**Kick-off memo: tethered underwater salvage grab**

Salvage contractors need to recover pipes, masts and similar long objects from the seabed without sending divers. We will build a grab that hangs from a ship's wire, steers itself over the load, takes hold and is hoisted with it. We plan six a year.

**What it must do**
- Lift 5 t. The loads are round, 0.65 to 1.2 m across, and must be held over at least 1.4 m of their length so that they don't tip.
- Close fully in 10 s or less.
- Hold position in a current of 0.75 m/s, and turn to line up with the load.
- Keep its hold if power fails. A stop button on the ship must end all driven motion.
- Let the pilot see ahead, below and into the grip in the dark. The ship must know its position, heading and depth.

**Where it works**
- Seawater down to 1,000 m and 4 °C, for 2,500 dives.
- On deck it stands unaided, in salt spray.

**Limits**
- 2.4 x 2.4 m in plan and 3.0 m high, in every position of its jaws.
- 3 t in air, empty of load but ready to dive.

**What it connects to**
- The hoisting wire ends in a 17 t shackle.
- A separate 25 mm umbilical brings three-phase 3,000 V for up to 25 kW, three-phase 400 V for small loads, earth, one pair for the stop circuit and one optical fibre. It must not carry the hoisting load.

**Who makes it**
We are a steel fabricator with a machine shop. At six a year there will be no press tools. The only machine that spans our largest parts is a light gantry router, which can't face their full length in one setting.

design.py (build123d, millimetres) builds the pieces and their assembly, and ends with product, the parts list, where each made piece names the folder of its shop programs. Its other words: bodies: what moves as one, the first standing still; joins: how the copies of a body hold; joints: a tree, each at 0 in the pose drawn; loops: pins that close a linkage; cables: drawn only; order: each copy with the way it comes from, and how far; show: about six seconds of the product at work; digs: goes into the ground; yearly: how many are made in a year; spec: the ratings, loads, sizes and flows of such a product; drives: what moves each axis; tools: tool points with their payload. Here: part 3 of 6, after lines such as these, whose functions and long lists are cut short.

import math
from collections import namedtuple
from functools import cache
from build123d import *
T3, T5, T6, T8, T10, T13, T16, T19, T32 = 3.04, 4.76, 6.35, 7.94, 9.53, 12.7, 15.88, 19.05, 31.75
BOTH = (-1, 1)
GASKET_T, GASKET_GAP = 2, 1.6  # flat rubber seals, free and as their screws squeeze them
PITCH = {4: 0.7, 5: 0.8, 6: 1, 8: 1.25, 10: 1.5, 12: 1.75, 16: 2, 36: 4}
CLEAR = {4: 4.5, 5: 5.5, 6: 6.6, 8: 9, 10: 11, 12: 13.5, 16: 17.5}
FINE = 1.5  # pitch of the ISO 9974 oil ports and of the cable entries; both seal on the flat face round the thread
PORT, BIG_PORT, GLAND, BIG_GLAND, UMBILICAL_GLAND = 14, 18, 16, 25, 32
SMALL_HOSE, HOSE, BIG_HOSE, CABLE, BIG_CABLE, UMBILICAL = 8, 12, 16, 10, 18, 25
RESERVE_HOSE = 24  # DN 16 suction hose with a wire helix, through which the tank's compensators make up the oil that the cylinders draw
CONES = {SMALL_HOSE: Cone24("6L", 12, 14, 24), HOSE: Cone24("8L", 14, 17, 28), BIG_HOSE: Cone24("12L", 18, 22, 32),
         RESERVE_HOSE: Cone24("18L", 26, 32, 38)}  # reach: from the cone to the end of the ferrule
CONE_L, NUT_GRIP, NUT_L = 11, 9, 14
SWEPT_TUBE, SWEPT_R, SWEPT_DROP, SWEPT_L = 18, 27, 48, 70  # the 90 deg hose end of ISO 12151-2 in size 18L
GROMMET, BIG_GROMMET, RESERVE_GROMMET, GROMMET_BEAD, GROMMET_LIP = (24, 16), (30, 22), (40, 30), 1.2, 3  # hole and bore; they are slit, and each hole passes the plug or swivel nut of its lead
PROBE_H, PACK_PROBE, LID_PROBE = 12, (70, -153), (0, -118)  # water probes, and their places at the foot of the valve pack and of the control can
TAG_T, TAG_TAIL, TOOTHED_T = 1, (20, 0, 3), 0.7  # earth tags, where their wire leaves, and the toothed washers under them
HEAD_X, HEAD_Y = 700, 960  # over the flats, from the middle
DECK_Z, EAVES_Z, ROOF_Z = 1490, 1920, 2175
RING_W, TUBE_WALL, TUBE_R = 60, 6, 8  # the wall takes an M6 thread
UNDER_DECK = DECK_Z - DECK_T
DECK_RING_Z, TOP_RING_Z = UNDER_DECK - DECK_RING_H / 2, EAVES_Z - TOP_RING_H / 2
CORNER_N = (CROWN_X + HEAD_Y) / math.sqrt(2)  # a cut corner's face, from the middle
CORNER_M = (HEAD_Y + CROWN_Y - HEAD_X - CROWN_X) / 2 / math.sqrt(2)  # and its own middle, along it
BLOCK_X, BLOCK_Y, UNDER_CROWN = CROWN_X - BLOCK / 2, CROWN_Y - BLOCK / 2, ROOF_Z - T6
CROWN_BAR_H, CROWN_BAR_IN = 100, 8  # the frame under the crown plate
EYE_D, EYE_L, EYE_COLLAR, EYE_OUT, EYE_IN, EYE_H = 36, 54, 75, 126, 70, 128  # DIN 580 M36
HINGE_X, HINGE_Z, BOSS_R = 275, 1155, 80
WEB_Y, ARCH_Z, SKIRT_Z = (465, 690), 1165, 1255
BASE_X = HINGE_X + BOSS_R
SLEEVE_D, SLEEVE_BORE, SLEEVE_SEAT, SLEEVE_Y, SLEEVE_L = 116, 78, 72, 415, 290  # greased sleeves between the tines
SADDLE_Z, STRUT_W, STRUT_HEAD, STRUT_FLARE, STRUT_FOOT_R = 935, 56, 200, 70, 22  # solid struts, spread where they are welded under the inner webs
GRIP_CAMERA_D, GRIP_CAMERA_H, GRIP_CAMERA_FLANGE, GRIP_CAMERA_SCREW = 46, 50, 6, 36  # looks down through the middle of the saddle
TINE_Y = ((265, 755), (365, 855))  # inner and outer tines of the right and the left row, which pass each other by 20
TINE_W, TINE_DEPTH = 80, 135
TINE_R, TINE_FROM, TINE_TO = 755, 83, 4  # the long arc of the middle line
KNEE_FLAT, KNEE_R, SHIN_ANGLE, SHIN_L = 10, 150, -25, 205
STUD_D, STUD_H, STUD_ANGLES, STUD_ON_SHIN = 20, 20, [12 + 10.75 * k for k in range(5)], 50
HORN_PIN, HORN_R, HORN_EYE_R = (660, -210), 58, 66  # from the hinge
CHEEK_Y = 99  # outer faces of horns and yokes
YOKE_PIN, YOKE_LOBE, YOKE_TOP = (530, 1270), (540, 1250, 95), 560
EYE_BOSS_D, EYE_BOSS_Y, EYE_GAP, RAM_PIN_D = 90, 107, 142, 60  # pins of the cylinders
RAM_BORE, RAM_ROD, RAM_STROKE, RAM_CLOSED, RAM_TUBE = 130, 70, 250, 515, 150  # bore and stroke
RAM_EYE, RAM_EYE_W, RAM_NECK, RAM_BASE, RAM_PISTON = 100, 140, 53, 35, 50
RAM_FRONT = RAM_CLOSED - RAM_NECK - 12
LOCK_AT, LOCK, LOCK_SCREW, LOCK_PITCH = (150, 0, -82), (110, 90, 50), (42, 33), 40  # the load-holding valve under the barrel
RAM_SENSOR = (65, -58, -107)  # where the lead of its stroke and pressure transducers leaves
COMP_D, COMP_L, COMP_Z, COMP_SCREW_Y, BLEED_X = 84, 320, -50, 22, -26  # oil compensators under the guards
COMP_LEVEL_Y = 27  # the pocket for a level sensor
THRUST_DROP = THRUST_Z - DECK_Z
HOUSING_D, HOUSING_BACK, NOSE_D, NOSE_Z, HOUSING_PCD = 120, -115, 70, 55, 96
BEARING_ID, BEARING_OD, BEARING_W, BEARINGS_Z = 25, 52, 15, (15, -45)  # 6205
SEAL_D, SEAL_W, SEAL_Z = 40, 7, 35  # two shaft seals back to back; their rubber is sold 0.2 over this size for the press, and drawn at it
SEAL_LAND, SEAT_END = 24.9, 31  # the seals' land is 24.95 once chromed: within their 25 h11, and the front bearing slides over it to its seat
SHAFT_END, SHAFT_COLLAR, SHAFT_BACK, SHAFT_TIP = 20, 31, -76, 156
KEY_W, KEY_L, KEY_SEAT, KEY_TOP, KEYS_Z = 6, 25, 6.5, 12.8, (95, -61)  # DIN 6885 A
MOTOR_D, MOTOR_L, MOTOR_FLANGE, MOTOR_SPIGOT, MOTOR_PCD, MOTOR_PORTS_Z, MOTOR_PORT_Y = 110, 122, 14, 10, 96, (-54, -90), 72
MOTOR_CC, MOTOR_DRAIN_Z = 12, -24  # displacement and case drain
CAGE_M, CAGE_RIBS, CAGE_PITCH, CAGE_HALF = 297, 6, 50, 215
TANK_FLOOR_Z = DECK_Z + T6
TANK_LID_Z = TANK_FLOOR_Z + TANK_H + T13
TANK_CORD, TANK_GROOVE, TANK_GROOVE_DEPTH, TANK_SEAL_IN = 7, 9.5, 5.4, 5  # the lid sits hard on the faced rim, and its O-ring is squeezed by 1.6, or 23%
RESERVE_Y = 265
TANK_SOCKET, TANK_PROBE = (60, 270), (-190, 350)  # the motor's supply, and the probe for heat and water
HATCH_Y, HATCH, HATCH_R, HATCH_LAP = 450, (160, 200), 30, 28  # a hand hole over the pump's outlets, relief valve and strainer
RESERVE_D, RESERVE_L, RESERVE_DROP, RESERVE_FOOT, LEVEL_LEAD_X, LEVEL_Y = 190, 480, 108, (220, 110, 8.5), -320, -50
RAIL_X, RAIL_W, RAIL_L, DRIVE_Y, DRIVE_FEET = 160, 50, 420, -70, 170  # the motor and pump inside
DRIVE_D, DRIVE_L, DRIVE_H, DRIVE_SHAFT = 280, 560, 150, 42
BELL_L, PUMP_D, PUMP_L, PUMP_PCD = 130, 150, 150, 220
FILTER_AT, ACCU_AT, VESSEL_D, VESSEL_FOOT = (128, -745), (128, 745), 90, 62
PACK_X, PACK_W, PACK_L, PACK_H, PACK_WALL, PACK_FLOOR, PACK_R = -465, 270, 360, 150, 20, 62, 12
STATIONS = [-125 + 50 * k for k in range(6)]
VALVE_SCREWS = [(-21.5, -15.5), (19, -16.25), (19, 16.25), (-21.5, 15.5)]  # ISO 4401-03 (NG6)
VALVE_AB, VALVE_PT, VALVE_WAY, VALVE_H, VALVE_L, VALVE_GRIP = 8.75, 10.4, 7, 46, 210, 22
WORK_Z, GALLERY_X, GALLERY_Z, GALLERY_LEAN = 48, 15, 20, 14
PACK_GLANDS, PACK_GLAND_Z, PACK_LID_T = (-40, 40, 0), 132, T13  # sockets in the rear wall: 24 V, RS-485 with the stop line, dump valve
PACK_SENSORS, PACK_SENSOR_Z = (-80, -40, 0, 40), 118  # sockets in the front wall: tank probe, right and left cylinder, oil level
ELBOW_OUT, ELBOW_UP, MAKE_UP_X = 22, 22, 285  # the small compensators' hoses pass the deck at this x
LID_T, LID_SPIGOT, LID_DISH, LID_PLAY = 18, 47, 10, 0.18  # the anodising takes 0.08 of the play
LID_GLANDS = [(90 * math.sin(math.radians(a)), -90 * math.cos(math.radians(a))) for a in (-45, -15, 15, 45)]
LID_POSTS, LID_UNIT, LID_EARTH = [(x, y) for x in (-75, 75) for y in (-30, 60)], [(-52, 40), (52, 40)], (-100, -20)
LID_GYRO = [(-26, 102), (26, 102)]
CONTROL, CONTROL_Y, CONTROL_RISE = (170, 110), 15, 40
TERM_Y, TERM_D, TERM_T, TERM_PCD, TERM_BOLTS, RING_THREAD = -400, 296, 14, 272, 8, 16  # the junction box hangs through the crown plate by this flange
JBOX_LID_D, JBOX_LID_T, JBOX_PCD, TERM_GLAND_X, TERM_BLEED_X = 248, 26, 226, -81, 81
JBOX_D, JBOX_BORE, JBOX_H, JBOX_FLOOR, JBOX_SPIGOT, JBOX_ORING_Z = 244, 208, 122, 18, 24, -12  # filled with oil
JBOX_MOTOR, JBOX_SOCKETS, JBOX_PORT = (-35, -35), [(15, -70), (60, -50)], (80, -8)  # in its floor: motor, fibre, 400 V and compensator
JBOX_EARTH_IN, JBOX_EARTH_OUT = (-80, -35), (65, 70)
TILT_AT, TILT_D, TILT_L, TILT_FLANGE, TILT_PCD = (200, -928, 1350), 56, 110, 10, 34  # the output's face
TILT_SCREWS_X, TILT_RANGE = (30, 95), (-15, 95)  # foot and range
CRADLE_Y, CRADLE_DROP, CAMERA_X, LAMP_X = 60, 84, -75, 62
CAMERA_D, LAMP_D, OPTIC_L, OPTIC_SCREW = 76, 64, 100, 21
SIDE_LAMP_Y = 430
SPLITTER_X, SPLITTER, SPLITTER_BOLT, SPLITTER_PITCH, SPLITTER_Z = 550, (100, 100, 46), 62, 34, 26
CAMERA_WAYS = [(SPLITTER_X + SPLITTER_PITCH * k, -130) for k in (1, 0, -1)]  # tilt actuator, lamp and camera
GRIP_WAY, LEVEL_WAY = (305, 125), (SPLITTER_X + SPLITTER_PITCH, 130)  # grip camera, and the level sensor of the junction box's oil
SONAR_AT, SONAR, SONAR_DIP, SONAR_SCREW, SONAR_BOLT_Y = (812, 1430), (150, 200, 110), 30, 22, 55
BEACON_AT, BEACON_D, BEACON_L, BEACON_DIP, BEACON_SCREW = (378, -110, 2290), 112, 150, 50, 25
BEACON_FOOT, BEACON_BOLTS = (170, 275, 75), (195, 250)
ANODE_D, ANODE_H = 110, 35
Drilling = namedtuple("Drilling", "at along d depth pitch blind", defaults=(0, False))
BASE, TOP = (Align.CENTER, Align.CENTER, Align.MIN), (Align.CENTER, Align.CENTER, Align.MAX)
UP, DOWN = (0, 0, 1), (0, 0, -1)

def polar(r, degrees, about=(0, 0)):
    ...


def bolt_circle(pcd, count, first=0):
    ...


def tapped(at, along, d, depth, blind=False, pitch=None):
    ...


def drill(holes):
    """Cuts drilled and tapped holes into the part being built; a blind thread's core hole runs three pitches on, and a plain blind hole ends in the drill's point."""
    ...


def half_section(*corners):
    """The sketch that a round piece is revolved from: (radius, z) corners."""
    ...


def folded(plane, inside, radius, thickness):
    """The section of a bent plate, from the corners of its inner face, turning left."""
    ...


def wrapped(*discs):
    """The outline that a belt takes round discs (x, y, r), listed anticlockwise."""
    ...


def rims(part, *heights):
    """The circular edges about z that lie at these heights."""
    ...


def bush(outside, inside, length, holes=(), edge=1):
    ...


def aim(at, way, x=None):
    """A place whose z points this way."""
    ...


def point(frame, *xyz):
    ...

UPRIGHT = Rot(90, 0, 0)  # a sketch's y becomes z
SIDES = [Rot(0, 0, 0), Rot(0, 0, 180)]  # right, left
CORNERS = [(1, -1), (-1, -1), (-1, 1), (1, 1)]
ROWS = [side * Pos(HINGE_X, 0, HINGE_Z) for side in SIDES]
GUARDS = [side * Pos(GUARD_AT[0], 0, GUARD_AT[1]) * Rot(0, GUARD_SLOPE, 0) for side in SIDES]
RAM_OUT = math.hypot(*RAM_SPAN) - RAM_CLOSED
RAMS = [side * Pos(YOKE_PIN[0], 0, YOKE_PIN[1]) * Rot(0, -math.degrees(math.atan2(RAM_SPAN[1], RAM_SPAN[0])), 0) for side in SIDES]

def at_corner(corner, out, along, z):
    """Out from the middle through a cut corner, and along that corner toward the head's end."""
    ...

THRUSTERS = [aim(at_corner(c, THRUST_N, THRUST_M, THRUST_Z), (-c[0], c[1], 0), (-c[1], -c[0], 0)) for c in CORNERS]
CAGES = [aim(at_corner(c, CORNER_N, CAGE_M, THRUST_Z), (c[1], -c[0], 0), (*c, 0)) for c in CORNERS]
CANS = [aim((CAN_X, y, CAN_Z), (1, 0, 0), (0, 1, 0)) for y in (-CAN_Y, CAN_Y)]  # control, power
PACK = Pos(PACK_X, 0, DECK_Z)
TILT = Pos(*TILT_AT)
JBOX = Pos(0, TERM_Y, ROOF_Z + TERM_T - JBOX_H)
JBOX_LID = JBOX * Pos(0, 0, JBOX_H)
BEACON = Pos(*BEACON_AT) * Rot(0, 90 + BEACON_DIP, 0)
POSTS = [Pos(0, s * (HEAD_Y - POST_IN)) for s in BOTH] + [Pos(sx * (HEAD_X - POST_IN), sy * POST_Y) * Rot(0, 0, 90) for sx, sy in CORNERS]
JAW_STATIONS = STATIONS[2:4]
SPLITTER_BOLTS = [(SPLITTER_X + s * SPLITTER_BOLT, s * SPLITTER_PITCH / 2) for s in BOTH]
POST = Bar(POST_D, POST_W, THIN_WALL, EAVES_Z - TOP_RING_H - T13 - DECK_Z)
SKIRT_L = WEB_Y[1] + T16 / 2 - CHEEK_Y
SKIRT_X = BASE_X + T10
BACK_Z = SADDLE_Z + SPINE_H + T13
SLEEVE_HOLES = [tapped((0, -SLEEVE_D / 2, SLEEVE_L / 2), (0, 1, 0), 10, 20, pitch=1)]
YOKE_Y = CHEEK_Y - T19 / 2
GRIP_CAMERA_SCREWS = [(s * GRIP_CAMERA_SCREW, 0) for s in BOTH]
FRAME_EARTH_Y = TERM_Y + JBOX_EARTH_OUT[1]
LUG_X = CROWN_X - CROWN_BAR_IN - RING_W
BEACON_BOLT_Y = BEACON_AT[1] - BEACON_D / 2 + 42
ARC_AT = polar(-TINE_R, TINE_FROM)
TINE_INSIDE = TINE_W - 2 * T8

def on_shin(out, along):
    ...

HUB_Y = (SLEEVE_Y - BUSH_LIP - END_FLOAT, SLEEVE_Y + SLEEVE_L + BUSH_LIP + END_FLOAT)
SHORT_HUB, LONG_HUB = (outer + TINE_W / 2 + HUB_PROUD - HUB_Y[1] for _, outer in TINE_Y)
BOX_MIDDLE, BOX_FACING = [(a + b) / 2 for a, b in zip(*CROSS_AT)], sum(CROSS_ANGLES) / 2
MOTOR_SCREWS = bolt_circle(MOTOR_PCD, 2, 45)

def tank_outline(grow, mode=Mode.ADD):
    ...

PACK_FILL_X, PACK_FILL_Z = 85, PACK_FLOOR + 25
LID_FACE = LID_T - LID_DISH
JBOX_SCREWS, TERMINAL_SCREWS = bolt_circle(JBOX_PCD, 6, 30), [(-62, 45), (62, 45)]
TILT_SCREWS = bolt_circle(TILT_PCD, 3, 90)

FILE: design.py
def make_beacon_bracket():
    """Its origin lies on the crown plate, under the face that the beacon is screwed to."""
    x, z, (left, right, foot) = BEACON_AT[0], BEACON_AT[2] - ROOF_Z, BEACON_FOOT
    cheek = wrapped((x, z, 45), (left + 90, z - 20, 30), (left, 20, 0), (right, 20, 0))
    section = folded(Plane.YZ, [(0, z + 50), (0, T5), (foot, T5)], 6, T5)
    with BuildPart() as bracket:
        extrude(section, x + 50, dir=(1, 0, 0))
        with BuildSketch(Plane.XZ):
            add(cheek)
            with Locations((left, 0)):
                Rectangle(right - left, 20, align=(Align.MIN, Align.MIN))
            with Locations(*[(u, w - ROOF_Z) for u, _, w in (point(BEACON, 0, 0, s * BEACON_SCREW) for s in BOTH)]):
                Circle(CLEAR[8] / 2, mode=Mode.SUBTRACT)
        extrude(amount=foot, both=True, mode=Mode.INTERSECT)
        with BuildSketch():
            with Locations(*[(u, BEACON_BOLT_Y - BEACON_AT[1] + BEACON_D / 2) for u in BEACON_BOLTS]):
                Circle(CLEAR[6] / 2)
        extrude(amount=T5, mode=Mode.SUBTRACT)
    return bracket.part


# ---------------------------------------------------------------- bought: fasteners
def hexagon(across_flats, height, z=0, mode=Mode.ADD):
    with BuildSketch(Plane.XY.offset(z)) as outline:
        RegularPolygon(across_flats / 2, 6, major_radius=False)
    extrude(outline.sketch, height, mode=mode)


def make_cap_screw(d, length):
    head, key = {4: (7, 3), 5: (8.5, 4), 6: (10, 5), 8: (13, 6), 10: (16, 8), 12: (18, 10), 16: (24, 14)}[d]
    with BuildPart() as screw:
        Cylinder(head / 2, d, align=BASE)
        chamfer(rims(screw, d), d / 12)
        Cylinder(d / 2, length, align=TOP)
        hexagon(key, d, 0.45 * d, Mode.SUBTRACT)
    return screw.part


def make_hex_bolt(d, length):
    flats, head = {8: (13, 5.3), 10: (16, 6.4)}[d]
    with BuildPart() as bolt:
        Cylinder(d / 2, length, align=TOP)
        hexagon(flats, head)
    return bolt.part


def make_button_screw(d, length):
    with BuildPart() as screw:
        revolve(half_section((0, -length), (d / 2, -length), (d / 2, 0), (0.875 * d, 0), (0.875 * d, 0.08 * d), (0.7 * d, 0.33 * d), (0.4 * d, 0.55 * d), (0, 0.55 * d)))
        hexagon({6: 4, 10: 6}[d], d, 0.22 * d, Mode.SUBTRACT)
    return screw.part


def make_set_screw(d, length):
    with BuildPart() as screw:
        Cylinder(d / 2, length, align=TOP)
        chamfer(rims(screw, -length), 1)
        hexagon(d / 2, 3.5, -3.5, Mode.SUBTRACT)
    return screw.part


def make_lock_nut():
    with BuildPart() as nut:
        Cylinder(11.3, 19.6, align=BASE)
        fillet(rims(nut, 19.6), 2)
        hexagon(24, 14.8)
        Hole(8)
    return nut.part


def make_standoff(length):
    with BuildPart() as standoff:
        Cylinder(0.59 * 7, length, align=BASE)
        chamfer(rims(standoff, 0, length), 0.08 * 7)
        with BuildSketch():
            RegularPolygon(7 / 2, 6, major_radius=False, rotation=30)
        extrude(amount=length, mode=Mode.INTERSECT)
        with Locations((0, 0, length)):
            Cylinder(2, 8, align=TOP, mode=Mode.SUBTRACT)
        Cylinder(2 - 0.65 * PITCH[4], 1.5 * PITCH[4], align=TOP)  # undercut
        with Locations((0, 0, -1.5 * PITCH[4])):
            Cylinder(2, 8 - 1.5 * PITCH[4], align=TOP)
        chamfer(rims(standoff, -8), 0.6 * PITCH[4])
    return standoff.part


def make_key():
    with BuildPart() as key:
        with BuildSketch(Plane.YZ):
            SlotOverall(KEY_L, KEY_W, rotation=90)
        extrude(amount=KEY_W)
    return key.part


def make_eye_bolt():
    wire = (EYE_OUT - EYE_IN) / 2
    with BuildPart() as bolt:
        revolve(half_section((0, -EYE_L), (EYE_D / 2, -EYE_L), (EYE_D / 2, 0), (EYE_COLLAR / 2, 0), (EYE_COLLAR / 2, 12), (8, 26), (0, 26)))
        with Locations(Pos(0, 0, EYE_H - EYE_OUT / 2) * UPRIGHT):
            Torus((EYE_OUT - wire) / 2, wire / 2)
    return bolt.part


LINK_PIVOT, LINK_LEAN, LINK = 85, 40, (215, 92, 16)  # length, width, wire; the ring swivels and its link swings, but they are drawn as one piece


def make_load_ring():
    """Takes the umbilical's strain relief; a clamping spring holds its link at any angle."""
    with BuildPart() as link:
        with BuildLine(Plane.YZ) as path:
            FilletPolyline(*[(s * (LINK[1] - LINK[2]) / 2, z) for s, z in ((-1, 0), (1, 0), (1, LINK[0] - LINK[2]), (-1, LINK[0] - LINK[2]))], radius=30, close=True)
        wire = path.wire()
        with BuildSketch(Plane(wire @ 0, z_dir=wire % 0)):
            Circle(LINK[2] / 2)
        sweep(path=wire)
    with BuildPart() as ring:
        revolve(half_section((0, -30), (RING_THREAD / 2, -30), (RING_THREAD / 2, 0), (56, 0), (56, 14), (42, 30), (36, 52), (0, 52)))
        with Locations(Pos(0, 0, LINK_PIVOT - 12) * UPRIGHT):
            Cylinder(42, 34)
        with Locations(Pos(10, 0, LINK_PIVOT) * Rot(0, LINK_LEAN, 0)):
            add(link.part)
    return ring.part


# ---------------------------------------------------------------- bought: fittings
def fitting(thread, reach, flats, body, tail, bore):
    with BuildPart() as piece:
        Cylinder(thread / 2, reach, align=TOP)
        hexagon(flats, body)
        if tail:
            Cylinder(0.42 * flats, body + tail, align=BASE)
        if bore:
            Hole(bore / 2)
    return piece.part


NIPPLE_H, NIPPLE_BORE, BULKHEAD_IN, FERRULE_L, PENETRATOR_H, PENETRATOR_NECK = 10 + CONE_L, 11, 36, 18, 70, (40, 32)
REACH, SOCKET_HEX, SOCKET_BOSS, PLUG_L = 12, 6, 14, 42  # a socket's stud, hexagon and threaded boss, and the plug that screws onto the boss
# Each service has a shell of its own size, so that no plug fits the socket of another
Shell = namedtuple("Shell", "socket plug thread flats grams service")
SUPPLY_SHELL = Shell("Supply socket", "Supply plug", 22, 27, (90, 50), "3 poles and earth, 600 V 10 A")
FIBRE_SHELL = Shell("Fibre socket", "Fibre plug", 19, 22, (70, 40), "one optical fibre and 4 contacts for 24 V")
LOW_SHELL = Shell("Bulkhead socket", "Cable plug", 16, 22, (55, 30), "12 contacts with one pin-out for 24 V 10 A")
BUS_SHELL = Shell("Bus socket", "Bus plug", 14, 22, (50, 25), "4 contacts for RS-485 and the stop line")
SENSOR_SHELL = Shell("Sensor socket", "Sensor plug", 12, 22, (45, 20), "4 contacts for 5 V sensors")
SHELLS = (SUPPLY_SHELL, FIBRE_SHELL, LOW_SHELL, BUS_SHELL, SENSOR_SHELL)
POWER_HEX, POWER_BOSS, POWER_TAIL = 10, 20, (0, 55, 42)  # the same for the motor's cable, whose plugs are angled


def cone_stud(hose):
    """The threaded cone for this hose's swivel nut; it ends at the origin."""
    Cylinder(CONES[hose].thread / 2, CONE_L, align=TOP)


def make_hose_end(hose):
    """Crimped on its hose at the bench; only the nut turns as it is made up. The origin lies on the cone."""
    cone = CONES[hose]
    with BuildPart() as end:
        hexagon(cone.flats, NUT_L, -NUT_GRIP)
        Cylinder(hose / 2 + 2, cone.reach, align=BASE)
        Cylinder(cone.thread / 2, NUT_GRIP, align=TOP, mode=Mode.SUBTRACT)
        Hole(0.3 * hose)
        with Locations((0, 0, cone.reach)):
            Cylinder(hose / 2, FERRULE_L, align=TOP, mode=Mode.SUBTRACT)
    return end.part


SWEPT_TAIL = aim((SWEPT_L, 0, SWEPT_DROP), (1, 0, 0))


def make_swept_hose_end():
    """The lower end of a make-up hose: a bent tube between nut and ferrule turns it up inside the base's skirt. The hose leaves along x."""
    cone = CONES[RESERVE_HOSE]
    with BuildPart() as end:
        with BuildLine(Plane.XZ) as bend:
            FilletPolyline((0, 0), (0, SWEPT_DROP), (SWEPT_L, SWEPT_DROP), radius=SWEPT_R)
        with BuildSketch():
            Circle(SWEPT_TUBE / 2)
        sweep(path=bend.line)
        hexagon(cone.flats, NUT_L, -NUT_GRIP)
        Cylinder(cone.thread / 2, NUT_GRIP, align=TOP, mode=Mode.SUBTRACT)
        with Locations(SWEPT_TAIL):
            Cylinder(RESERVE_HOSE / 2 + 2, cone.reach, align=TOP)
            Cylinder(RESERVE_HOSE / 2, FERRULE_L, align=TOP, mode=Mode.SUBTRACT)
        with BuildSketch():
            Circle(0.3 * RESERVE_HOSE)
        sweep(path=bend.line, mode=Mode.SUBTRACT)
    return end.part


def hose_nipple(hose, flats=24):
    """A straight port adapter."""
    with BuildPart() as nipple:
        add(fitting(BIG_PORT, REACH, flats, NIPPLE_H - CONE_L, 0, 0))
        with Locations((0, 0, NIPPLE_H)):
            cone_stud(hose)
        Hole(min(0.3 * hose, NIPPLE_BORE / 2))
    return nipple.part


def make_hose_nipple():
    return hose_nipple(BIG_HOSE)


def make_reserve_nipple():
    return hose_nipple(RESERVE_HOSE, 27)


def make_drain_nipple():
    return hose_nipple(SMALL_HOSE)


def make_bulkhead_nipple():
    """A port adapter with a second tail, for a swivel nut inside the tank, which is not drawn"""
    with BuildPart() as nipple:
        add(make_hose_nipple())
        Cylinder(7.5, BULKHEAD_IN, align=TOP)
        Hole(0.3 * BIG_HOSE)
    return nipple.part


def make_grommet(size, panel):
    """Pushed in from above until its bead springs out under the plate."""
    bore, neck, lip = size[1] / 2, size[0] / 2, size[0] / 2 + GROMMET_LIP
    with BuildPart() as grommet:
        revolve(half_section((bore, -GROMMET_LIP), (neck - 1, -GROMMET_LIP), (neck + GROMMET_BEAD, 0), (neck, 0), (neck, panel), (lip, panel), (lip, panel + GROMMET_LIP), (bore, panel + GROMMET_LIP)))
        fillet(rims(grommet, panel + GROMMET_LIP), 2)
    return grommet.part


def make_earth_tag():
    """A crimped ring terminal; its wire leaves along x."""
    with BuildPart() as tag:
        with BuildSketch():
            Circle(6)
            Rectangle(12, 5, align=(Align.MIN, Align.CENTER))
            Circle(3.2, mode=Mode.SUBTRACT)
        extrude(amount=TAG_T)
        with BuildSketch(Plane.YZ.offset(TAG_TAIL[0])):
            with Locations(TAG_TAIL[1:]):
                Circle(TAG_TAIL[2])
        extrude(amount=-11)
    return tag.part


def make_port_plug():
    with BuildPart() as plug:
        Cylinder(BIG_PORT / 2, 12, align=TOP)
        Cylinder(11.5, 4, align=BASE)
        hexagon(8, 8, -4, Mode.SUBTRACT)
    return plug.part


def bulkhead_connector(stud, thread, flats, body, boss):
    with BuildPart() as piece:
        add(fitting(stud, REACH, flats, body, 0, 0))
        Cylinder(thread / 2, body + boss, align=BASE)
    return piece.part


def make_bulkhead_socket(shell):
    return bulkhead_connector(GLAND, shell.thread, shell.flats, SOCKET_HEX, SOCKET_BOSS)


def make_power_socket():
    return bulkhead_connector(BIG_GLAND, BIG_GLAND, 32, POWER_HEX, POWER_BOSS)


def make_cable_plug(shell):
    """Keyed, and moulded on its lead; its sleeve screws onto the socket's boss."""
    r = shell.thread / 2
    with BuildPart() as plug:
        revolve(half_section((r, 0), (r + 3, 0), (r + 3, 24), (8, 26), (6.5, PLUG_L), (0, PLUG_L), (0, SOCKET_BOSS + 0.5), (r, SOCKET_BOSS + 0.5)))
    return plug.part


def make_power_plug():
    """Its cable leaves along y."""
    with BuildPart() as plug:
        revolve(half_section((BIG_GLAND / 2, 0), (18, 0), (18, 26), (15, 26), (15, 58), (0, 58), (0, POWER_BOSS + 0.5), (BIG_GLAND / 2, POWER_BOSS + 0.5)))
        with Locations(Pos(0, 0, POWER_TAIL[2]) * Rot(-90, 0, 0)):
            Cylinder(12, POWER_TAIL[1], align=BASE)
    return plug.part


def make_power_penetrator():
    """A round neck lifts its hexagon above the load ring's base, so that it may tighten at any angle and a spanner has room."""
    neck, rise = PENETRATOR_NECK
    with BuildPart() as piece:
        Cylinder(UMBILICAL_GLAND / 2, REACH, align=TOP)
        Cylinder(neck / 2, rise, align=BASE)
        hexagon(41, 14, rise)
        Cylinder(17, PENETRATOR_H, align=BASE)
        Hole(UMBILICAL / 2 + 0.2)
    return piece.part


PROBE_STEM, LEVEL_L = TANK_LID_Z + T13 - TANK_FLOOR_Z - 4, 30


def make_tank_probe():
    """Dips to the tank's floor; the lead of the motor's thermistor plugs into its stem, under the lid."""
    with BuildPart() as probe:
        add(fitting(BIG_PORT, REACH, 24, SOCKET_HEX, 0, 0))
        Cylinder(SENSOR_SHELL.thread / 2, SOCKET_HEX + SOCKET_BOSS, align=BASE)
        Cylinder(6, PROBE_STEM, align=TOP)
    return probe.part


def make_level_sensor():
    return fitting(PORT, 11, 19, 8, LEVEL_L - 8, 0)


def make_grease_nipple():
    return fitting(10, 6, 11, 4, 8, 2)


def make_bleed_valve():
    return fitting(10, 8, 17, 12, 44, 0)


def make_water_probe():
    return fitting(4, 6, 7, 4, PROBE_H - 4, 0)


COUPLING_STUD = 22
COUPLING_CONE = aim((0, 0, -COUPLING_STUD - CONE_L), DOWN)


def make_quick_coupling():
    with BuildPart() as coupling:
        add(fitting(BIG_PORT, COUPLING_STUD, 27, 14, 24, 0))
        with Locations(COUPLING_CONE):
            cone_stud(SMALL_HOSE)
        Hole(0.3 * SMALL_HOSE)
    return coupling.part


def make_bulkhead_nut():
    with BuildPart() as nut:
        hexagon(24, 7)
        Hole(BIG_PORT / 2)
    return nut.part


ELBOW_CONE = aim((0, ELBOW_UP, ELBOW_OUT), (0, 1, 0))


def hose_elbow(hose):
    """A port adapter that is locked at any angle; its cone points along y."""
    with BuildPart() as elbow:
        Cylinder(PORT / 2, 11, align=TOP)
        hexagon(19, 7)
        Cylinder(9, ELBOW_OUT + 9, align=BASE)
        with Locations(ELBOW_CONE):
            Cylinder(CONES[hose].thread / 2, ELBOW_UP, align=TOP)
            Cylinder(0.3 * hose, ELBOW_UP, align=TOP, mode=Mode.SUBTRACT)
        with Locations((0, 0, ELBOW_OUT + 5)):
            Cylinder(4, ELBOW_OUT + 16, align=TOP, mode=Mode.SUBTRACT)
    return elbow.part


def make_hose_elbow():
    return hose_elbow(HOSE)


def make_fill_elbow():
    return hose_elbow(SMALL_HOSE)


# ---------------------------------------------------------------- bought: cylinder
ALONG_X = Rot(0, 90, 0)
LOCK_SCREWS = [(s * LOCK_SCREW[0], u * LOCK_SCREW[1]) for s in BOTH for u in BOTH]
LOCK_CONES = [aim((-LOCK[0] / 2 - CONE_L, s * LOCK_PITCH / 2, -LOCK[2] / 2), (-1, 0, 0)) for s in BOTH]
RAM_THREADS = [tapped((LOCK_AT[0] + x, y, LOCK_AT[2]), UP, 8, 13) for x, y in LOCK_SCREWS]


def cylinder_eye(x, way):
    """A cross tube with a self-lubricating bush in each end."""
    with Locations(Pos(x, 0, 0) * UPRIGHT):
        Cylinder(RAM_EYE / 2, RAM_EYE_W)
    with Locations(Pos(x, 0, 0) * Rot(0, 90 * way, 0)):
        Cylinder(0.45 * RAM_EYE, RAM_NECK + 1, align=BASE)
    with Locations(Pos(x, 0, 0) * UPRIGHT):
        Cylinder(RAM_PIN_D / 2, RAM_EYE_W, mode=Mode.SUBTRACT)


def make_cylinder_barrel():
    """Both chambers are ported to a pad under the cap end, the rod's by a steel pipe."""
    floor, pipe, far = RAM_NECK + RAM_BASE, (38, -71), RAM_NECK + RAM_BASE + RAM_PISTON + RAM_STROKE
    with BuildPart() as barrel:
        with Locations(Pos(RAM_NECK, 0, 0) * ALONG_X):
            Cylinder(RAM_TUBE / 2, RAM_FRONT - RAM_NECK, align=BASE)
        chamfer(barrel.edges().filter_by(GeomType.CIRCLE), 3)
        with Locations(LOCK_AT):
            Box(*LOCK[:2], RAM_BORE / 3, align=BASE)
        with Locations(Pos(LOCK_AT[0], *pipe) * ALONG_X):
            Cylinder(7, far - LOCK_AT[0], align=BASE)
        with Locations((far, *pipe)):
            Box(24, 20, 18)
        with Locations((RAM_SENSOR[0] + 22, RAM_SENSOR[1], RAM_SENSOR[2] - 10)):
            Box(44, 18, RAM_TUBE / 2, align=BASE)
        with Locations(Pos(floor, 0, 0) * ALONG_X):
            Cylinder(RAM_BORE / 2, RAM_PISTON + RAM_STROKE, align=BASE, mode=Mode.SUBTRACT)
            Cylinder(RAM_ROD / 2 + 0.05, RAM_FRONT, align=BASE, mode=Mode.SUBTRACT)
        cylinder_eye(0, 1)
        drill(RAM_THREADS)
    return barrel.part


def make_cylinder_rod():
    with BuildPart() as rod:
        with Locations(Pos(RAM_NECK + RAM_BASE, 0, 0) * ALONG_X):
            Cylinder(RAM_BORE / 2 - 0.05, RAM_PISTON, align=BASE)
            Cylinder(RAM_ROD / 2, RAM_CLOSED - 2 * RAM_NECK - RAM_BASE + 2, align=BASE)
        cylinder_eye(RAM_CLOSED, -1)
    return rod.part


def make_lock_valve():
    """Two counterbalance valves in a block that hangs on the cylinder's pad: each holds its chamber, and relieves it to the tank against a snatch or warming. Its hoses leave toward -x."""
    with BuildPart() as valve:
        Box(*LOCK, align=TOP)
        with Locations(*LOCK_CONES):
            cone_stud(HOSE)
        with Locations(*[Pos(0, s * LOCK_PITCH / 2, -LOCK[2] / 2) * ALONG_X for s in BOTH]):
            Cylinder(11, LOCK[0] / 2 + 20, align=BASE)
        with Locations(*LOCK_SCREWS):
            Hole(CLEAR[8] / 2)
    return valve.part


COMP_CONE = aim((-COMP_L - CONE_L, 0, 0), (-1, 0, 0))
COMP_THREADS = [tapped((0, s * COMP_SCREW_Y, 0), (-1, 0, 0), 8, 14) for s in BOTH] + [tapped((BLEED_X + T5, 0, COMP_D / 2 - 2), DOWN, 10, 10, pitch=1), tapped((-COMP_L, COMP_LEVEL_Y, 0), (1, 0, 0), PORT, 13, pitch=FINE)]


def make_compensator():
    with BuildPart() as can:
        with Locations(ALONG_X):
            Cylinder(COMP_D / 2, COMP_L, align=TOP)
        chamfer(can.edges().filter_by(GeomType.CIRCLE), 3)
        with Locations(COMP_CONE):
            cone_stud(SMALL_HOSE)
        with Locations(COMP_THREADS[2].at):
            Cylinder(11, 5, align=BASE, mode=Mode.SUBTRACT)
        drill(COMP_THREADS)
    return can.part


RESERVE_CONE = aim((-RESERVE_L / 2 - CONE_L, 0, -RESERVE_DROP), (-1, 0, 0), UP)
RESERVE_THREADS = [tapped((-RESERVE_L / 2, LEVEL_Y, -RESERVE_DROP), (1, 0, 0), PORT, 13, pitch=FINE)]


def make_tank_compensator():
    """Hangs under the deck, along x; its hose leaves toward -x, beside the pocket for a level sensor."""
    x, y, foot = RESERVE_FOOT
    with BuildPart() as can:
        with Locations(Pos(0, 0, -RESERVE_DROP) * ALONG_X):
            Cylinder(RESERVE_D / 2, RESERVE_L)
            chamfer(can.edges().filter_by(GeomType.CIRCLE), 4)
        with Locations(RESERVE_CONE):
            cone_stud(RESERVE_HOSE)
        with GridLocations(2 * x, 0, 2, 1):
            Box(28, 2 * y + 28, foot, align=TOP)
            Box(28, y, RESERVE_DROP / 2, align=TOP)
        with GridLocations(2 * x, 2 * y, 2, 2):
            Hole(CLEAR[8] / 2)
        drill(RESERVE_THREADS)
    return can.part


# ---------------------------------------------------------------- bought: thruster parts
def make_bearing_inner():
    return bush(33.6, BEARING_ID, BEARING_W, edge=0)


def make_bearing_outer():
    return bush(BEARING_OD, 34.2, BEARING_W, edge=0.3)


def make_shaft_seal():
    r, lip = SEAL_D / 2, SEAL_LAND / 2
    with BuildPart() as seal:
        revolve(half_section((lip + 1, 0), (r, 0), (r, SEAL_W), (r - 2.5, SEAL_W), (r - 2.5, 2), (lip + 2.5, 2), (lip + 2.5, SEAL_W - 1), (lip, SEAL_W - 1), (lip, SEAL_W - 2.5)))
    return seal.part


MOTOR_CONES = [(hose, aim((0, MOTOR_PORT_Y, z), (0, 1, 0))) for hose, z in zip((HOSE, HOSE, SMALL_HOSE), (*MOTOR_PORTS_Z, MOTOR_DRAIN_Z))]
MOTOR_STUB = SHAFT_BACK - 1 - HOUSING_BACK


def make_thruster_motor():
    with BuildPart() as motor:
        Cylinder(MOTOR_D / 2, MOTOR_L, align=TOP)
        fillet(rims(motor, -MOTOR_L), 8)
        Cylinder(HOUSING_D / 2, MOTOR_FLANGE, align=TOP)
        Cylinder(BEARING_OD / 2 - 0.04, MOTOR_SPIGOT, align=BASE)
        for hose, cone in MOTOR_CONES:
            with Locations(cone):
                cone_stud(hose)
            with Locations(cone * Pos(0, 0, -CONE_L)):
                Cylinder(hose, MOTOR_PORT_Y - CONE_L, align=TOP)
        with Locations(*[(x, y, -MOTOR_FLANGE) for x, y in MOTOR_SCREWS]):
            Cylinder(9.5, MOTOR_L, align=TOP, mode=Mode.SUBTRACT)
            Cylinder(CLEAR[10] / 2, MOTOR_FLANGE, align=BASE, mode=Mode.SUBTRACT)
        with Locations((0, 0, -60)):
            Cylinder(SHAFT_END / 2 + 0.04, 60 + MOTOR_SPIGOT, align=BASE, mode=Mode.SUBTRACT)
            Cylinder(30.04, 40, align=BASE, mode=Mode.SUBTRACT)
    return motor.part


def make_thruster_motor_shaft():
    with BuildPart() as shaft:
        with Locations((0, 0, -59.9)):
            Cylinder(SHAFT_END / 2 - 0.01, 59.9 + MOTOR_STUB, align=BASE)
            Cylinder(30, 39.8, align=BASE)
        chamfer(rims(shaft, MOTOR_STUB), 1)
        with BuildSketch(Plane.YZ.offset(KEY_SEAT)):
            with Locations((0, MOTOR_STUB - 2 - KEY_L / 2)):
                SlotOverall(KEY_L, KEY_W, rotation=90)
        extrude(amount=KEY_W)
    return shaft.part


# ---------------------------------------------------------------- bought: power unit; z along the shaft, y up
PUMP_SCREWS = bolt_circle(PUMP_PCD, 4, 45)
DRIVE_THREADS = [tapped((x, y, 0), DOWN, 12, 22) for x, y in PUMP_SCREWS]
DRIVE_BOX_Z, DRIVE_BOX_Y = -130, DRIVE_D / 2 + 35


def make_pump_motor():
    with BuildPart() as motor:
        Cylinder(DRIVE_D / 2, DRIVE_L, align=TOP)
        fillet(rims(motor, -DRIVE_L), 30)
        with Locations((0, -DRIVE_H + T19 / 2, -DRIVE_L / 2)):
            with Locations((0, 0, -DRIVE_FEET), (0, 0, DRIVE_FEET)):
                Box(2 * RAIL_X + 44, T19, 70)
                with Locations((0, 30, 0)):
                    Box(200, 60, 70)
                with Locations(*[Pos(s * RAIL_X, 0, 0) * UPRIGHT for s in BOTH]):
                    Cylinder(7, T19, mode=Mode.SUBTRACT)
        with Locations((0, DRIVE_BOX_Y / 2, DRIVE_BOX_Z)):
            Box(100, DRIVE_BOX_Y, 90)
        Cylinder(DRIVE_SHAFT / 2, 80, align=BASE)
        with Locations((DRIVE_SHAFT / 2 - 1, 0, 10)):
            Box(8, 12, 70, align=BASE)
        drill(DRIVE_THREADS)
    return motor.part


PUMP_OUT_Y, PUMP_OUTS_Z = PUMP_D / 2 + 20, (BELL_L + 50, BELL_L + 110)

def make_pump():
    """Its keyed hollow shaft sits on the motor's shaft; two outlets lead up, the relief valve stands to one side, and the strainer at the end."""
    with BuildPart() as pump:
        revolve(half_section((0, 0), (DRIVE_D / 2 - 10, 0), (DRIVE_D / 2 - 10, 15), (92, 15), (PUMP_D / 2, BELL_L), (PUMP_D / 2 + 8, BELL_L), (PUMP_D / 2 + 8, BELL_L + 20), (PUMP_D / 2, BELL_L + 20),
                             (PUMP_D / 2, BELL_L + PUMP_L), (35, BELL_L + PUMP_L), (35, BELL_L + PUMP_L + 70), (0, BELL_L + PUMP_L + 70)))
        with Locations(*[Pos(0, 0, z) * Rot(-90, 0, 0) for z in PUMP_OUTS_Z]):
            Cylinder(14, PUMP_OUT_Y, align=BASE)
        with Locations(Pos(0, 0, BELL_L + 100) * ALONG_X):
            Cylinder(20, PUMP_D / 2 + 60, align=BASE)
        Cylinder(DRIVE_SHAFT / 2, 84, align=BASE, mode=Mode.SUBTRACT)
        Box(DRIVE_SHAFT / 2 + 3.3, 12, 84, align=(Align.MIN, Align.CENTER, Align.MIN), mode=Mode.SUBTRACT)
        drill([Drilling((x, y, 0), UP, CLEAR[12], 15) for x, y in PUMP_SCREWS])
    return pump.part


FILTER_H, ACCU_H = 350, 300
FILTER_CONES = [Pos(s * 22, 0, FILTER_H + CONE_L) for s in (1, -1)]  # in, out
ACCU_THREADS = [tapped((0, 0, ACCU_H), DOWN, 33, 18, pitch=2)]
SAFETY, SAFETY_NECK, SAFETY_PITCH = (90, 56, 70), 12, 46
SAFETY_CONES = [(hose, Pos(s * SAFETY_PITCH / 2, 0, SAFETY_NECK + SAFETY[2] + CONE_L)) for hose, s in ((BIG_HOSE, 1), (SMALL_HOSE, -1))]  # from the pump, to the tank
DUMP_COIL, DUMP_COIL_L = aim((-SAFETY_PITCH / 2, SAFETY[1] / 2, SAFETY_NECK + SAFETY[2] / 2), (0, 1, 0)), 64


def vessel_foot():
    with BuildPart() as foot:
        with BuildSketch():
            SlotCenterToCenter(2 * VESSEL_FOOT, 30)
            Circle(VESSEL_D / 2)
            with GridLocations(2 * VESSEL_FOOT, 0, 2, 1):
                Circle(CLEAR[8] / 2, mode=Mode.SUBTRACT)
        extrude(amount=10)
    return foot.part


def make_pressure_filter():
    r = VESSEL_D / 2
    with BuildPart() as housing:
        revolve(half_section((0, 0), (r - 8, 0), (r - 8, 150), (r, 160), (r, 250), (r - 8, 260), (r - 8, FILTER_H - 60), (r, FILTER_H - 60), (r, FILTER_H), (0, FILTER_H)))
        add(vessel_foot())
        with Locations(*FILTER_CONES):
            cone_stud(BIG_HOSE)
    return housing.part


def make_accumulator():
    with BuildPart() as vessel:
        Cylinder(VESSEL_D / 2, ACCU_H, align=BASE)
        fillet(rims(vessel, ACCU_H), 18)
        add(vessel_foot())
        drill(ACCU_THREADS)
    return vessel.part


def make_safety_block():
    """Screws into the accumulator. Its dump valve is open to the tank unless its coil is fed; beside that, a gauge and a hand bleed face the rear."""
    port = ACCU_THREADS[0]
    with BuildPart() as block:
        Cylinder(port.d / 2, port.depth - 2, align=TOP)
        hexagon(41, SAFETY_NECK)
        with Locations((0, 0, SAFETY_NECK)):
            Box(*SAFETY, align=BASE)
        for hose, cone in SAFETY_CONES:
            with Locations(cone):
                cone_stud(hose)
        with Locations(DUMP_COIL):
            Cylinder(19, DUMP_COIL_L - 14, align=BASE)
            Cylinder(7.5, DUMP_COIL_L, align=BASE)
        for up, d, out in ((14, 40, 28), (-22, 22, 34)):  # gauge, hand bleed
            with Locations(Pos(SAFETY_PITCH, 0, up) * DUMP_COIL):
                Cylinder(d / 2, out, align=BASE)
    return block.part


def make_valve():
    with BuildPart() as valve:
        Box(68, VALVE_H, VALVE_H, align=BASE)
        with Locations(Pos(0, 0, VALVE_H / 2 + 1) * ALONG_X):
            Cylinder(20, VALVE_L - 20)
            Cylinder(12, VALVE_L)
        with Locations(*VALVE_SCREWS):
            Hole(CLEAR[5] / 2)
            with Locations((0, 0, VALVE_GRIP)):
                Cylinder(4.75, VALVE_H, align=BASE, mode=Mode.SUBTRACT)
    return valve.part


# ---------------------------------------------------------------- bought: electrics and sensors
def flanged_module(body, middle, screws):
    """A potted unit on a 3 mm base plate."""
    xs, ys = zip(*screws)
    with BuildPart() as unit:
        with Locations((0, middle, 0)):
            Box(max(xs) - min(xs) + 12, body[1], 3, align=BASE)
            Box(*body, align=BASE)
        with Locations(*screws):
            Hole(CLEAR[4] / 2)
    return unit.part


SUPPLY, MODEM, GYRO, TERMINALS = (134, 104, 110), (90, 60, 26), (40, 30, 24), (110, 40, 45)


def make_power_supply():
    return flanged_module(SUPPLY, CONTROL_Y, LID_POSTS)


def make_fibre_modem():
    return flanged_module(MODEM, LID_UNIT[0][1], LID_UNIT)


def make_heading_sensor():
    return flanged_module(GYRO, LID_GYRO[0][1], LID_GYRO)


def make_terminal_block():
    return flanged_module(TERMINALS, TERMINAL_SCREWS[0][1], TERMINAL_SCREWS)


def make_o_ring(bore, cord):
    with BuildPart() as ring:
        Torus((bore + cord) / 2, cord / 2)
    return ring.part


def make_tank_o_ring():
    with BuildSketch() as outline:
        tank_outline(-TANK_SEAL_IN)
    path = outline.sketch.wire()
    with BuildPart() as ring:
        with BuildSketch(Plane(path @ 0, z_dir=path % 0)):
            Circle(TANK_CORD / 2)
        sweep(path=path)
    return ring.part


TILT_RISE, TILT_BACK = DECK_RING_Z - TILT_AT[2], RING_W - HEAD_Y - TILT_AT[1]  # its foot lies on the deck ring's inner face
TILT_THREADS = [tapped((0, y, z), (1, 0, 0), 6, 9) for y, z in TILT_SCREWS]


def make_tilt_case():
    with BuildPart() as case:
        with Locations(Pos(TILT_FLANGE + 0.5, 0, 0) * ALONG_X):
            Cylinder(TILT_D / 2, TILT_L - TILT_FLANGE, align=BASE)
            Cylinder(8, TILT_L + 5, align=BASE)
        with Locations((sum(TILT_SCREWS_X) / 2, TILT_BACK + 8, 0)):
            Box(TILT_SCREWS_X[1] - TILT_SCREWS_X[0] + 24, 8, TILT_RISE + 14, align=(Align.CENTER, Align.MAX, Align.MIN))
            Box(40, TILT_BACK + 8, 20, align=(Align.CENTER, Align.MAX, Align.MIN))
        drill([Drilling((x, TILT_BACK, TILT_RISE), (0, 1, 0), CLEAR[6], 8) for x in TILT_SCREWS_X])
        with Locations(ALONG_X):
            Cylinder(10.04, 45, align=BASE, mode=Mode.SUBTRACT)
    return case.part


def make_tilt_output():
    with BuildPart() as output:
        with Locations(ALONG_X):
            Cylinder(TILT_D / 2 - 2, TILT_FLANGE, align=BASE)
            Cylinder(10, 44.9, align=BASE)
        drill(TILT_THREADS)
    return output.part


OPTIC_THREADS = [tapped((0, s * OPTIC_SCREW, 0), UP, 5, 10) for s in BOTH]


def optic(d):
    """A sealed housing that looks along z through a recessed port."""
    with BuildPart() as housing:
        revolve(half_section((0, -16), (7.5, -16), (7.5, 0), (d / 2 - 4, 0), (d / 2 - 4, OPTIC_L - 30), (d / 2, OPTIC_L - 26), (d / 2, OPTIC_L), (d / 2 - 5, OPTIC_L), (d / 2 - 7, OPTIC_L - 4), (0, OPTIC_L - 4)))
        drill(OPTIC_THREADS)
    return housing.part


def make_camera():
    return optic(CAMERA_D)


def make_lamp():
    return optic(LAMP_D)


def make_grip_camera():
    """Hangs by its flange in the saddle's box; its port, in a ring of LEDs, lies just inside the trough."""
    r, port = GRIP_CAMERA_D / 2, SADDLE_Z - T8 + 3 - BACK_Z
    with BuildPart() as camera:
        revolve(half_section((0, port + 2), (r - 5, port + 2), (r - 4, port), (r, port), (r, GRIP_CAMERA_H - 16), (7.5, GRIP_CAMERA_H - 16), (7.5, GRIP_CAMERA_H), (0, GRIP_CAMERA_H)))
        with BuildSketch():
            SlotCenterToCenter(2 * GRIP_CAMERA_SCREW, 18)
            with Locations(*GRIP_CAMERA_SCREWS):
                Circle(CLEAR[6] / 2, mode=Mode.SUBTRACT)
        extrude(amount=GRIP_CAMERA_FLANGE)
    return camera.part


def make_lamp_port():
    with BuildPart() as glass:
        Cylinder(LAMP_D / 2 - 7, 3, align=BASE)
    return glass.part


SIDE_LAMP = Pos(0, -12, 42) * Rot(70, 0, 0)


def make_side_lamp():
    """Stands on a stud and shines out and down."""
    with BuildPart() as lamp:
        Cylinder(3, 10, align=TOP)
        hexagon(19, 8)
        Cylinder(8, 30, align=BASE)
        with Locations(SIDE_LAMP):
            Cylinder(24, 60)
            with Locations((0, 0, 30)):
                Cylinder(29, 16, align=TOP)
                Cylinder(23, 3, align=TOP, mode=Mode.SUBTRACT)
    return lamp.part


SONAR_THREADS = [tapped((u * SONAR_SCREW, s * SONAR[1] / 2, 0), (0, -s, 0), 8, 14) for s in BOTH for u in BOTH]


def make_sonar():
    with BuildPart() as sonar:
        Box(*SONAR)
        fillet(sonar.edges().filter_by(Axis.Y), 14)
        with Locations((SONAR[0] / 2, 0, 0)):
            Box(6, SONAR[1] - 24, SONAR[2] - 40, mode=Mode.SUBTRACT)
        with Locations((-40, 0, SONAR[2] / 2)):
            Cylinder(9, 18, align=BASE)
        drill(SONAR_THREADS)
    return sonar.part


BEACON_THREADS = [tapped((0, -BEACON_D / 2, s * BEACON_SCREW), (0, 1, 0), 8, 14) for s in BOTH]


def make_beacon():
    r, half = BEACON_D / 2, BEACON_L / 2
    with BuildPart() as beacon:
        revolve(half_section((0, -half), (r - 18, -half), (r - 4, 12 - half), (r - 4, 30 - half), (r - 6, 32 - half), (r - 4, 34 - half), (r - 4, half - 24), (r, half - 24), (r, half - 8), (r - 12, half), (9, half), (9, half + 20), (0, half + 20)))
        with Locations((0, -r, 0)):
            Box(36, 20, 2 * BEACON_SCREW + 24, align=(Align.CENTER, Align.MIN, Align.CENTER))
        drill(BEACON_THREADS)
    return beacon.part


# Two sockets in the top take the leads from the control can; then tilt, lamp and camera; sonar and right lamp; beacon, left lamp and grip camera; and the level sensor.
SPLITTER_SOCKETS = [aim((0, s * SPLITTER_PITCH / 2, SPLITTER[2]), UP) for s in BOTH] + [aim((x - SPLITTER_X, -SPLITTER[1] / 2, SPLITTER_Z), (0, -1, 0)) for x, _ in CAMERA_WAYS]
SPLITTER_SOCKETS += [aim((s * SPLITTER[0] / 2, k * SPLITTER_PITCH, SPLITTER_Z), (s, 0, 0)) for s, k in ((1, 0), (1, -1), (-1, -1), (-1, 0), (-1, 1))]
SPLITTER_SOCKETS += [aim((LEVEL_WAY[0] - SPLITTER_X, SPLITTER[1] / 2, SPLITTER_Z), (0, 1, 0))]
SPLITTER_SHELLS = [LOW_SHELL] * (len(SPLITTER_SOCKETS) - 1) + [SENSOR_SHELL]


def make_harness_splitter():
    with BuildPart() as splitter:
        Box(*SPLITTER, align=BASE)
        for at, shell in zip(SPLITTER_SOCKETS, SPLITTER_SHELLS):
            with Locations(at):
                Cylinder(shell.thread / 2, SOCKET_BOSS, align=BASE)
        Box(2 * SPLITTER_BOLT + 24, SPLITTER[1], 4, align=BASE)
        with Locations(*[(x - SPLITTER_X, y) for x, y in SPLITTER_BOLTS]):
            Cylinder(CLEAR[8] / 2, 4, align=BASE, mode=Mode.SUBTRACT)
    return splitter.part


def make_anode():
    with BuildPart() as anode:
        Cone(ANODE_D / 2, ANODE_D / 2 - 8, ANODE_H, align=BASE)
        with Locations((0, 0, ANODE_H)):
            CounterBoreHole(CLEAR[8] / 2, 15, ANODE_H - 10)
    return anode.part


# ---------------------------------------------------------------- where every copy stands
def across(y, thickness):
    """Stands a plate across the hinge direction, with its middle at y."""
    return Pos(0, y + thickness / 2, 0) * UPRIGHT


def endways(sign, y):
    """z points along the hinges, away from the middle."""
    return Pos(0, sign * y, 0) * Rot(-90 * sign, 0, 0)


def spots(places, z=0, way=UP):
    return [aim((x, y, z), way) for x, y in places]


def each(frames, places):
    return [frame * place for frame in frames for place in (places if isinstance(places, list) else [places])]


def ring(z, reach, turns):
    return [Rot(0, 0, turn) * Pos(0, reach - RING_W / 2, z) for turn in turns]


def corner_bar(corner, z):
    return Pos(at_corner(corner, CORNER_N - RING_W / 2, CORNER_M, z)) * Rot(0, 0, math.degrees(math.atan2(corner[1], corner[0])) - 90)


FLIP = Rot(180, 0, 0)
CROWN_CORNERS = [(sx * BLOCK_X, sy * BLOCK_Y) for sx, sy in CORNERS]
INNER_TINES, OUTER_TINES = ([row * Pos(0, s * ys[k], 0) * UPRIGHT for row, ys in zip(ROWS, TINE_Y) for s in BOTH] for k in (0, 1))
TINES = INNER_TINES + OUTER_TINES
TINE_SIDES = [Pos(0, 0, -TINE_W / 2), Pos(0, 0, TINE_INSIDE / 2)]
STUD_SEAT = math.sqrt((TINE_R - TINE_DEPTH / 2) ** 2 - (STUD_D / 2) ** 2)
STUDS = [aim((*polar(STUD_SEAT, a, ARC_AT), 0), (*polar(-1, a), 0)) for a in STUD_ANGLES] + [aim((*on_shin(-TINE_DEPTH / 2, STUD_ON_SHIN), 0), (*polar(-1, SHIN_ANGLE), 0))]
SLEEVES = each(ROWS, [endways(s, SLEEVE_Y) * Rot(0, 0, 90 * (1 + s)) for s in BOTH])
INNER_HUBS = each(ROWS, [endways(s, HUB_Y[0]) * FLIP for s in BOTH])
OUTER_HUBS = each(ROWS, [endways(s, HUB_Y[1]) for s in BOTH])
PIN_ENDS = [hub * Pos(0, 0, length) for hub, length in zip(OUTER_HUBS, (SHORT_HUB, SHORT_HUB, LONG_HUB, LONG_HUB))]
RAM_PIVOTS = [side * Pos(YOKE_PIN[0], 0, YOKE_PIN[1]) for side in SIDES] + [row * Pos(HORN_PIN[0], 0, HORN_PIN[1]) for row in ROWS]
ROD_ENDS = [ram * Pos(RAM_OUT, 0, 0) for ram in RAMS]
LOCKS = each(RAMS, Pos(LOCK_AT))
KEEPERS = each(RAM_PIVOTS, endways(-1, EYE_BOSS_Y))
BOXES = [row * UPRIGHT * aim((*BOX_MIDDLE, 0), (*polar(1, BOX_FACING), 0), (*polar(1, BOX_FACING + 90), 0)) for row in ROWS]
ON_DECK = [t * Pos(0, -THRUST_DROP, 0) * Rot(-90, 0, 0) for t in THRUSTERS]
MOTORS = each(THRUSTERS, Pos(0, 0, HOUSING_BACK))
CAGE_FEET = each(CAGES, [aim((0, s * CAGE_HALF, 0), (1, 0, 0), UP) for s in BOTH])
COMPS = each(GUARDS, Pos(-T5, 0, COMP_Z))
TANK_TOP = TANK_LID_Z + T13
PACK_TOP = PACK_H + GASKET_GAP + PACK_LID_T
SQUEEZE = (GASKET_T - GASKET_GAP) / 2  # at each face
JBOX_INSIDE = JBOX * Pos(0, 0, JBOX_FLOOR)
JBOX_TOP = JBOX_LID * Pos(0, 0, JBOX_LID_T)
HATCH_SEAT = Pos(0, HATCH_Y, TANK_TOP)
LID_INSIDES = each(CANS, Pos(0, 0, -LID_SPIGOT) * Rot(0, 180, 0))
OPTICS = TILT * Pos(0, CRADLE_Y, -CRADLE_DROP) * UPRIGHT
SIDE_LAMPS = each(SIDES, aim((HEAD_X, -SIDE_LAMP_Y, DECK_RING_Z), (1, 0, 0), (0, 1, 0)))
ELBOWS = [PACK * aim((s * PACK_W / 2, y, WORK_Z), (s, 0, 0), (0, -s if y in JAW_STATIONS else s, 0)) for y in STATIONS for s in BOTH]
GALLERY_ENDS = [PACK * aim((x, s * PACK_L / 2, GALLERY_Z), (0, s, 0)) for x, s in ((-GALLERY_X, -1), (GALLERY_X, 1), (-GALLERY_X, 1), (GALLERY_X, -1))]
PACK_FILLS = [PACK * aim((PACK_FILL_X, s * PACK_L / 2, PACK_FILL_Z), (0, s, 0), (-s, 0, 0)) for s in BOTH]
EARTHS = [JBOX_INSIDE * aim((*JBOX_EARTH_IN, 0), UP, (0, 1, 0)), JBOX * aim((*JBOX_EARTH_OUT, 0), DOWN, (1, 0, 0)), aim((LUG_X, FRAME_EARTH_Y, UNDER_CROWN - CROWN_BAR_H / 2), (-1, 0, 0), DOWN),
          CANS[1] * aim((*LID_EARTH, -LID_SPIGOT), DOWN, (0, -1, 0))]
CAN_SOCKETS = each(CANS, spots(LID_GLANDS, LID_FACE))
PACK_SOCKETS = [PACK * aim((x, s * PACK_L / 2, z), (0, s, 0)) for s, places, z in ((1, PACK_GLANDS, PACK_GLAND_Z), (-1, PACK_SENSORS, PACK_SENSOR_Z)) for x in places]
SOCKETS = CAN_SOCKETS + PACK_SOCKETS + each([JBOX], spots(JBOX_SOCKETS, 0, DOWN))
POWER_SOCKETS = [aim((*TANK_SOCKET, TANK_TOP), UP, (-1, 0, 0)), JBOX * aim((*JBOX_MOTOR, 0), DOWN, (-1, 0, 0))]
PROBE_HEAD, SPLITTER_PLACE = Pos(*TANK_PROBE, TANK_TOP), Pos(SPLITTER_X, 0, DECK_Z)
PLUGS = each(SOCKETS + [PROBE_HEAD], Pos(0, 0, SOCKET_HEX)) + each([SPLITTER_PLACE], SPLITTER_SOCKETS)
SOCKET_SHELLS = [LOW_SHELL] * 3 + [FIBRE_SHELL, SUPPLY_SHELL, LOW_SHELL, LOW_SHELL, BUS_SHELL] + [LOW_SHELL, BUS_SHELL, LOW_SHELL] + [SENSOR_SHELL] * 4 + [FIBRE_SHELL, SUPPLY_SHELL]  # cans, valve pack, junction box
PLUG_SHELLS = SOCKET_SHELLS + [SENSOR_SHELL] + SPLITTER_SHELLS
RESERVES = [Pos(0, s * RESERVE_Y, UNDER_DECK) for s in BOTH]
GRIP_CAMERA = Pos(0, 0, BACK_Z)
SAFETY_PLACE = Pos(*ACCU_AT, DECK_Z + ACCU_H)

AT = {
    # deck and base
    "Deck plate": [Pos(0, 0, UNDER_DECK)],
    "Deck end bar": ring(DECK_RING_Z, HEAD_Y, (180, 0)),
    "Deck side bar": ring(DECK_RING_Z, HEAD_X, (270, 90)),
    "Deck corner bar": [corner_bar(c, DECK_RING_Z) for c in CORNERS[::2]],
    "Deck corner bar mirrored": [corner_bar(c, DECK_RING_Z) for c in CORNERS[1::2]],
    "Post": each(POSTS, Pos(0, 0, DECK_Z + POST.length / 2) * Rot(0, -90, 0)),
    "Post cap": each(POSTS, Pos(0, 0, DECK_Z + POST.length)),
    "Base web": [Pos(0, 0, HINGE_Z) * across(s * WEB_Y[1], T16) for s in BOTH],
    "Inner web": [Pos(0, 0, HINGE_Z) * across(s * WEB_Y[0], T16) for s in BOTH],
    "Tie pad": [Pos(x, y, UNDER_DECK - T19) * Rot(0, 0, 180 * (y < 0)) for x, y in CROWN_CORNERS],
    "Base skirt": each(SIDES, [aim((BASE_X, s * (CHEEK_Y + SKIRT_L / 2), SKIRT_Z), (1, 0, 0), (0, 1, 0)) for s in BOTH]),
    "Base chord": each(SIDES, Pos(SKIRT_X, 0, SKIRT_Z - T13)),
    "Yoke": [Pos(0, 0, YOKE_PIN[1]) * across(s * YOKE_Y, T19) for s in BOTH],
    "Eye boss": each(RAM_PIVOTS, [endways(s, EYE_GAP / 2) for s in BOTH]),
    "Hinge sleeve": SLEEVES,
    "Hinge bush": each(SLEEVES, [FLIP, Pos(0, 0, SLEEVE_L)]),
    "Grease nipple": each(SLEEVES, aim(SLEEVE_HOLES[0].at, (0, -1, 0))),
    "Saddle strut": [Pos(0, 0, BACK_Z) * across(s * WEB_Y[0], T32) for s in BOTH],
    "Saddle": [Pos(0, 0, SADDLE_Z)],
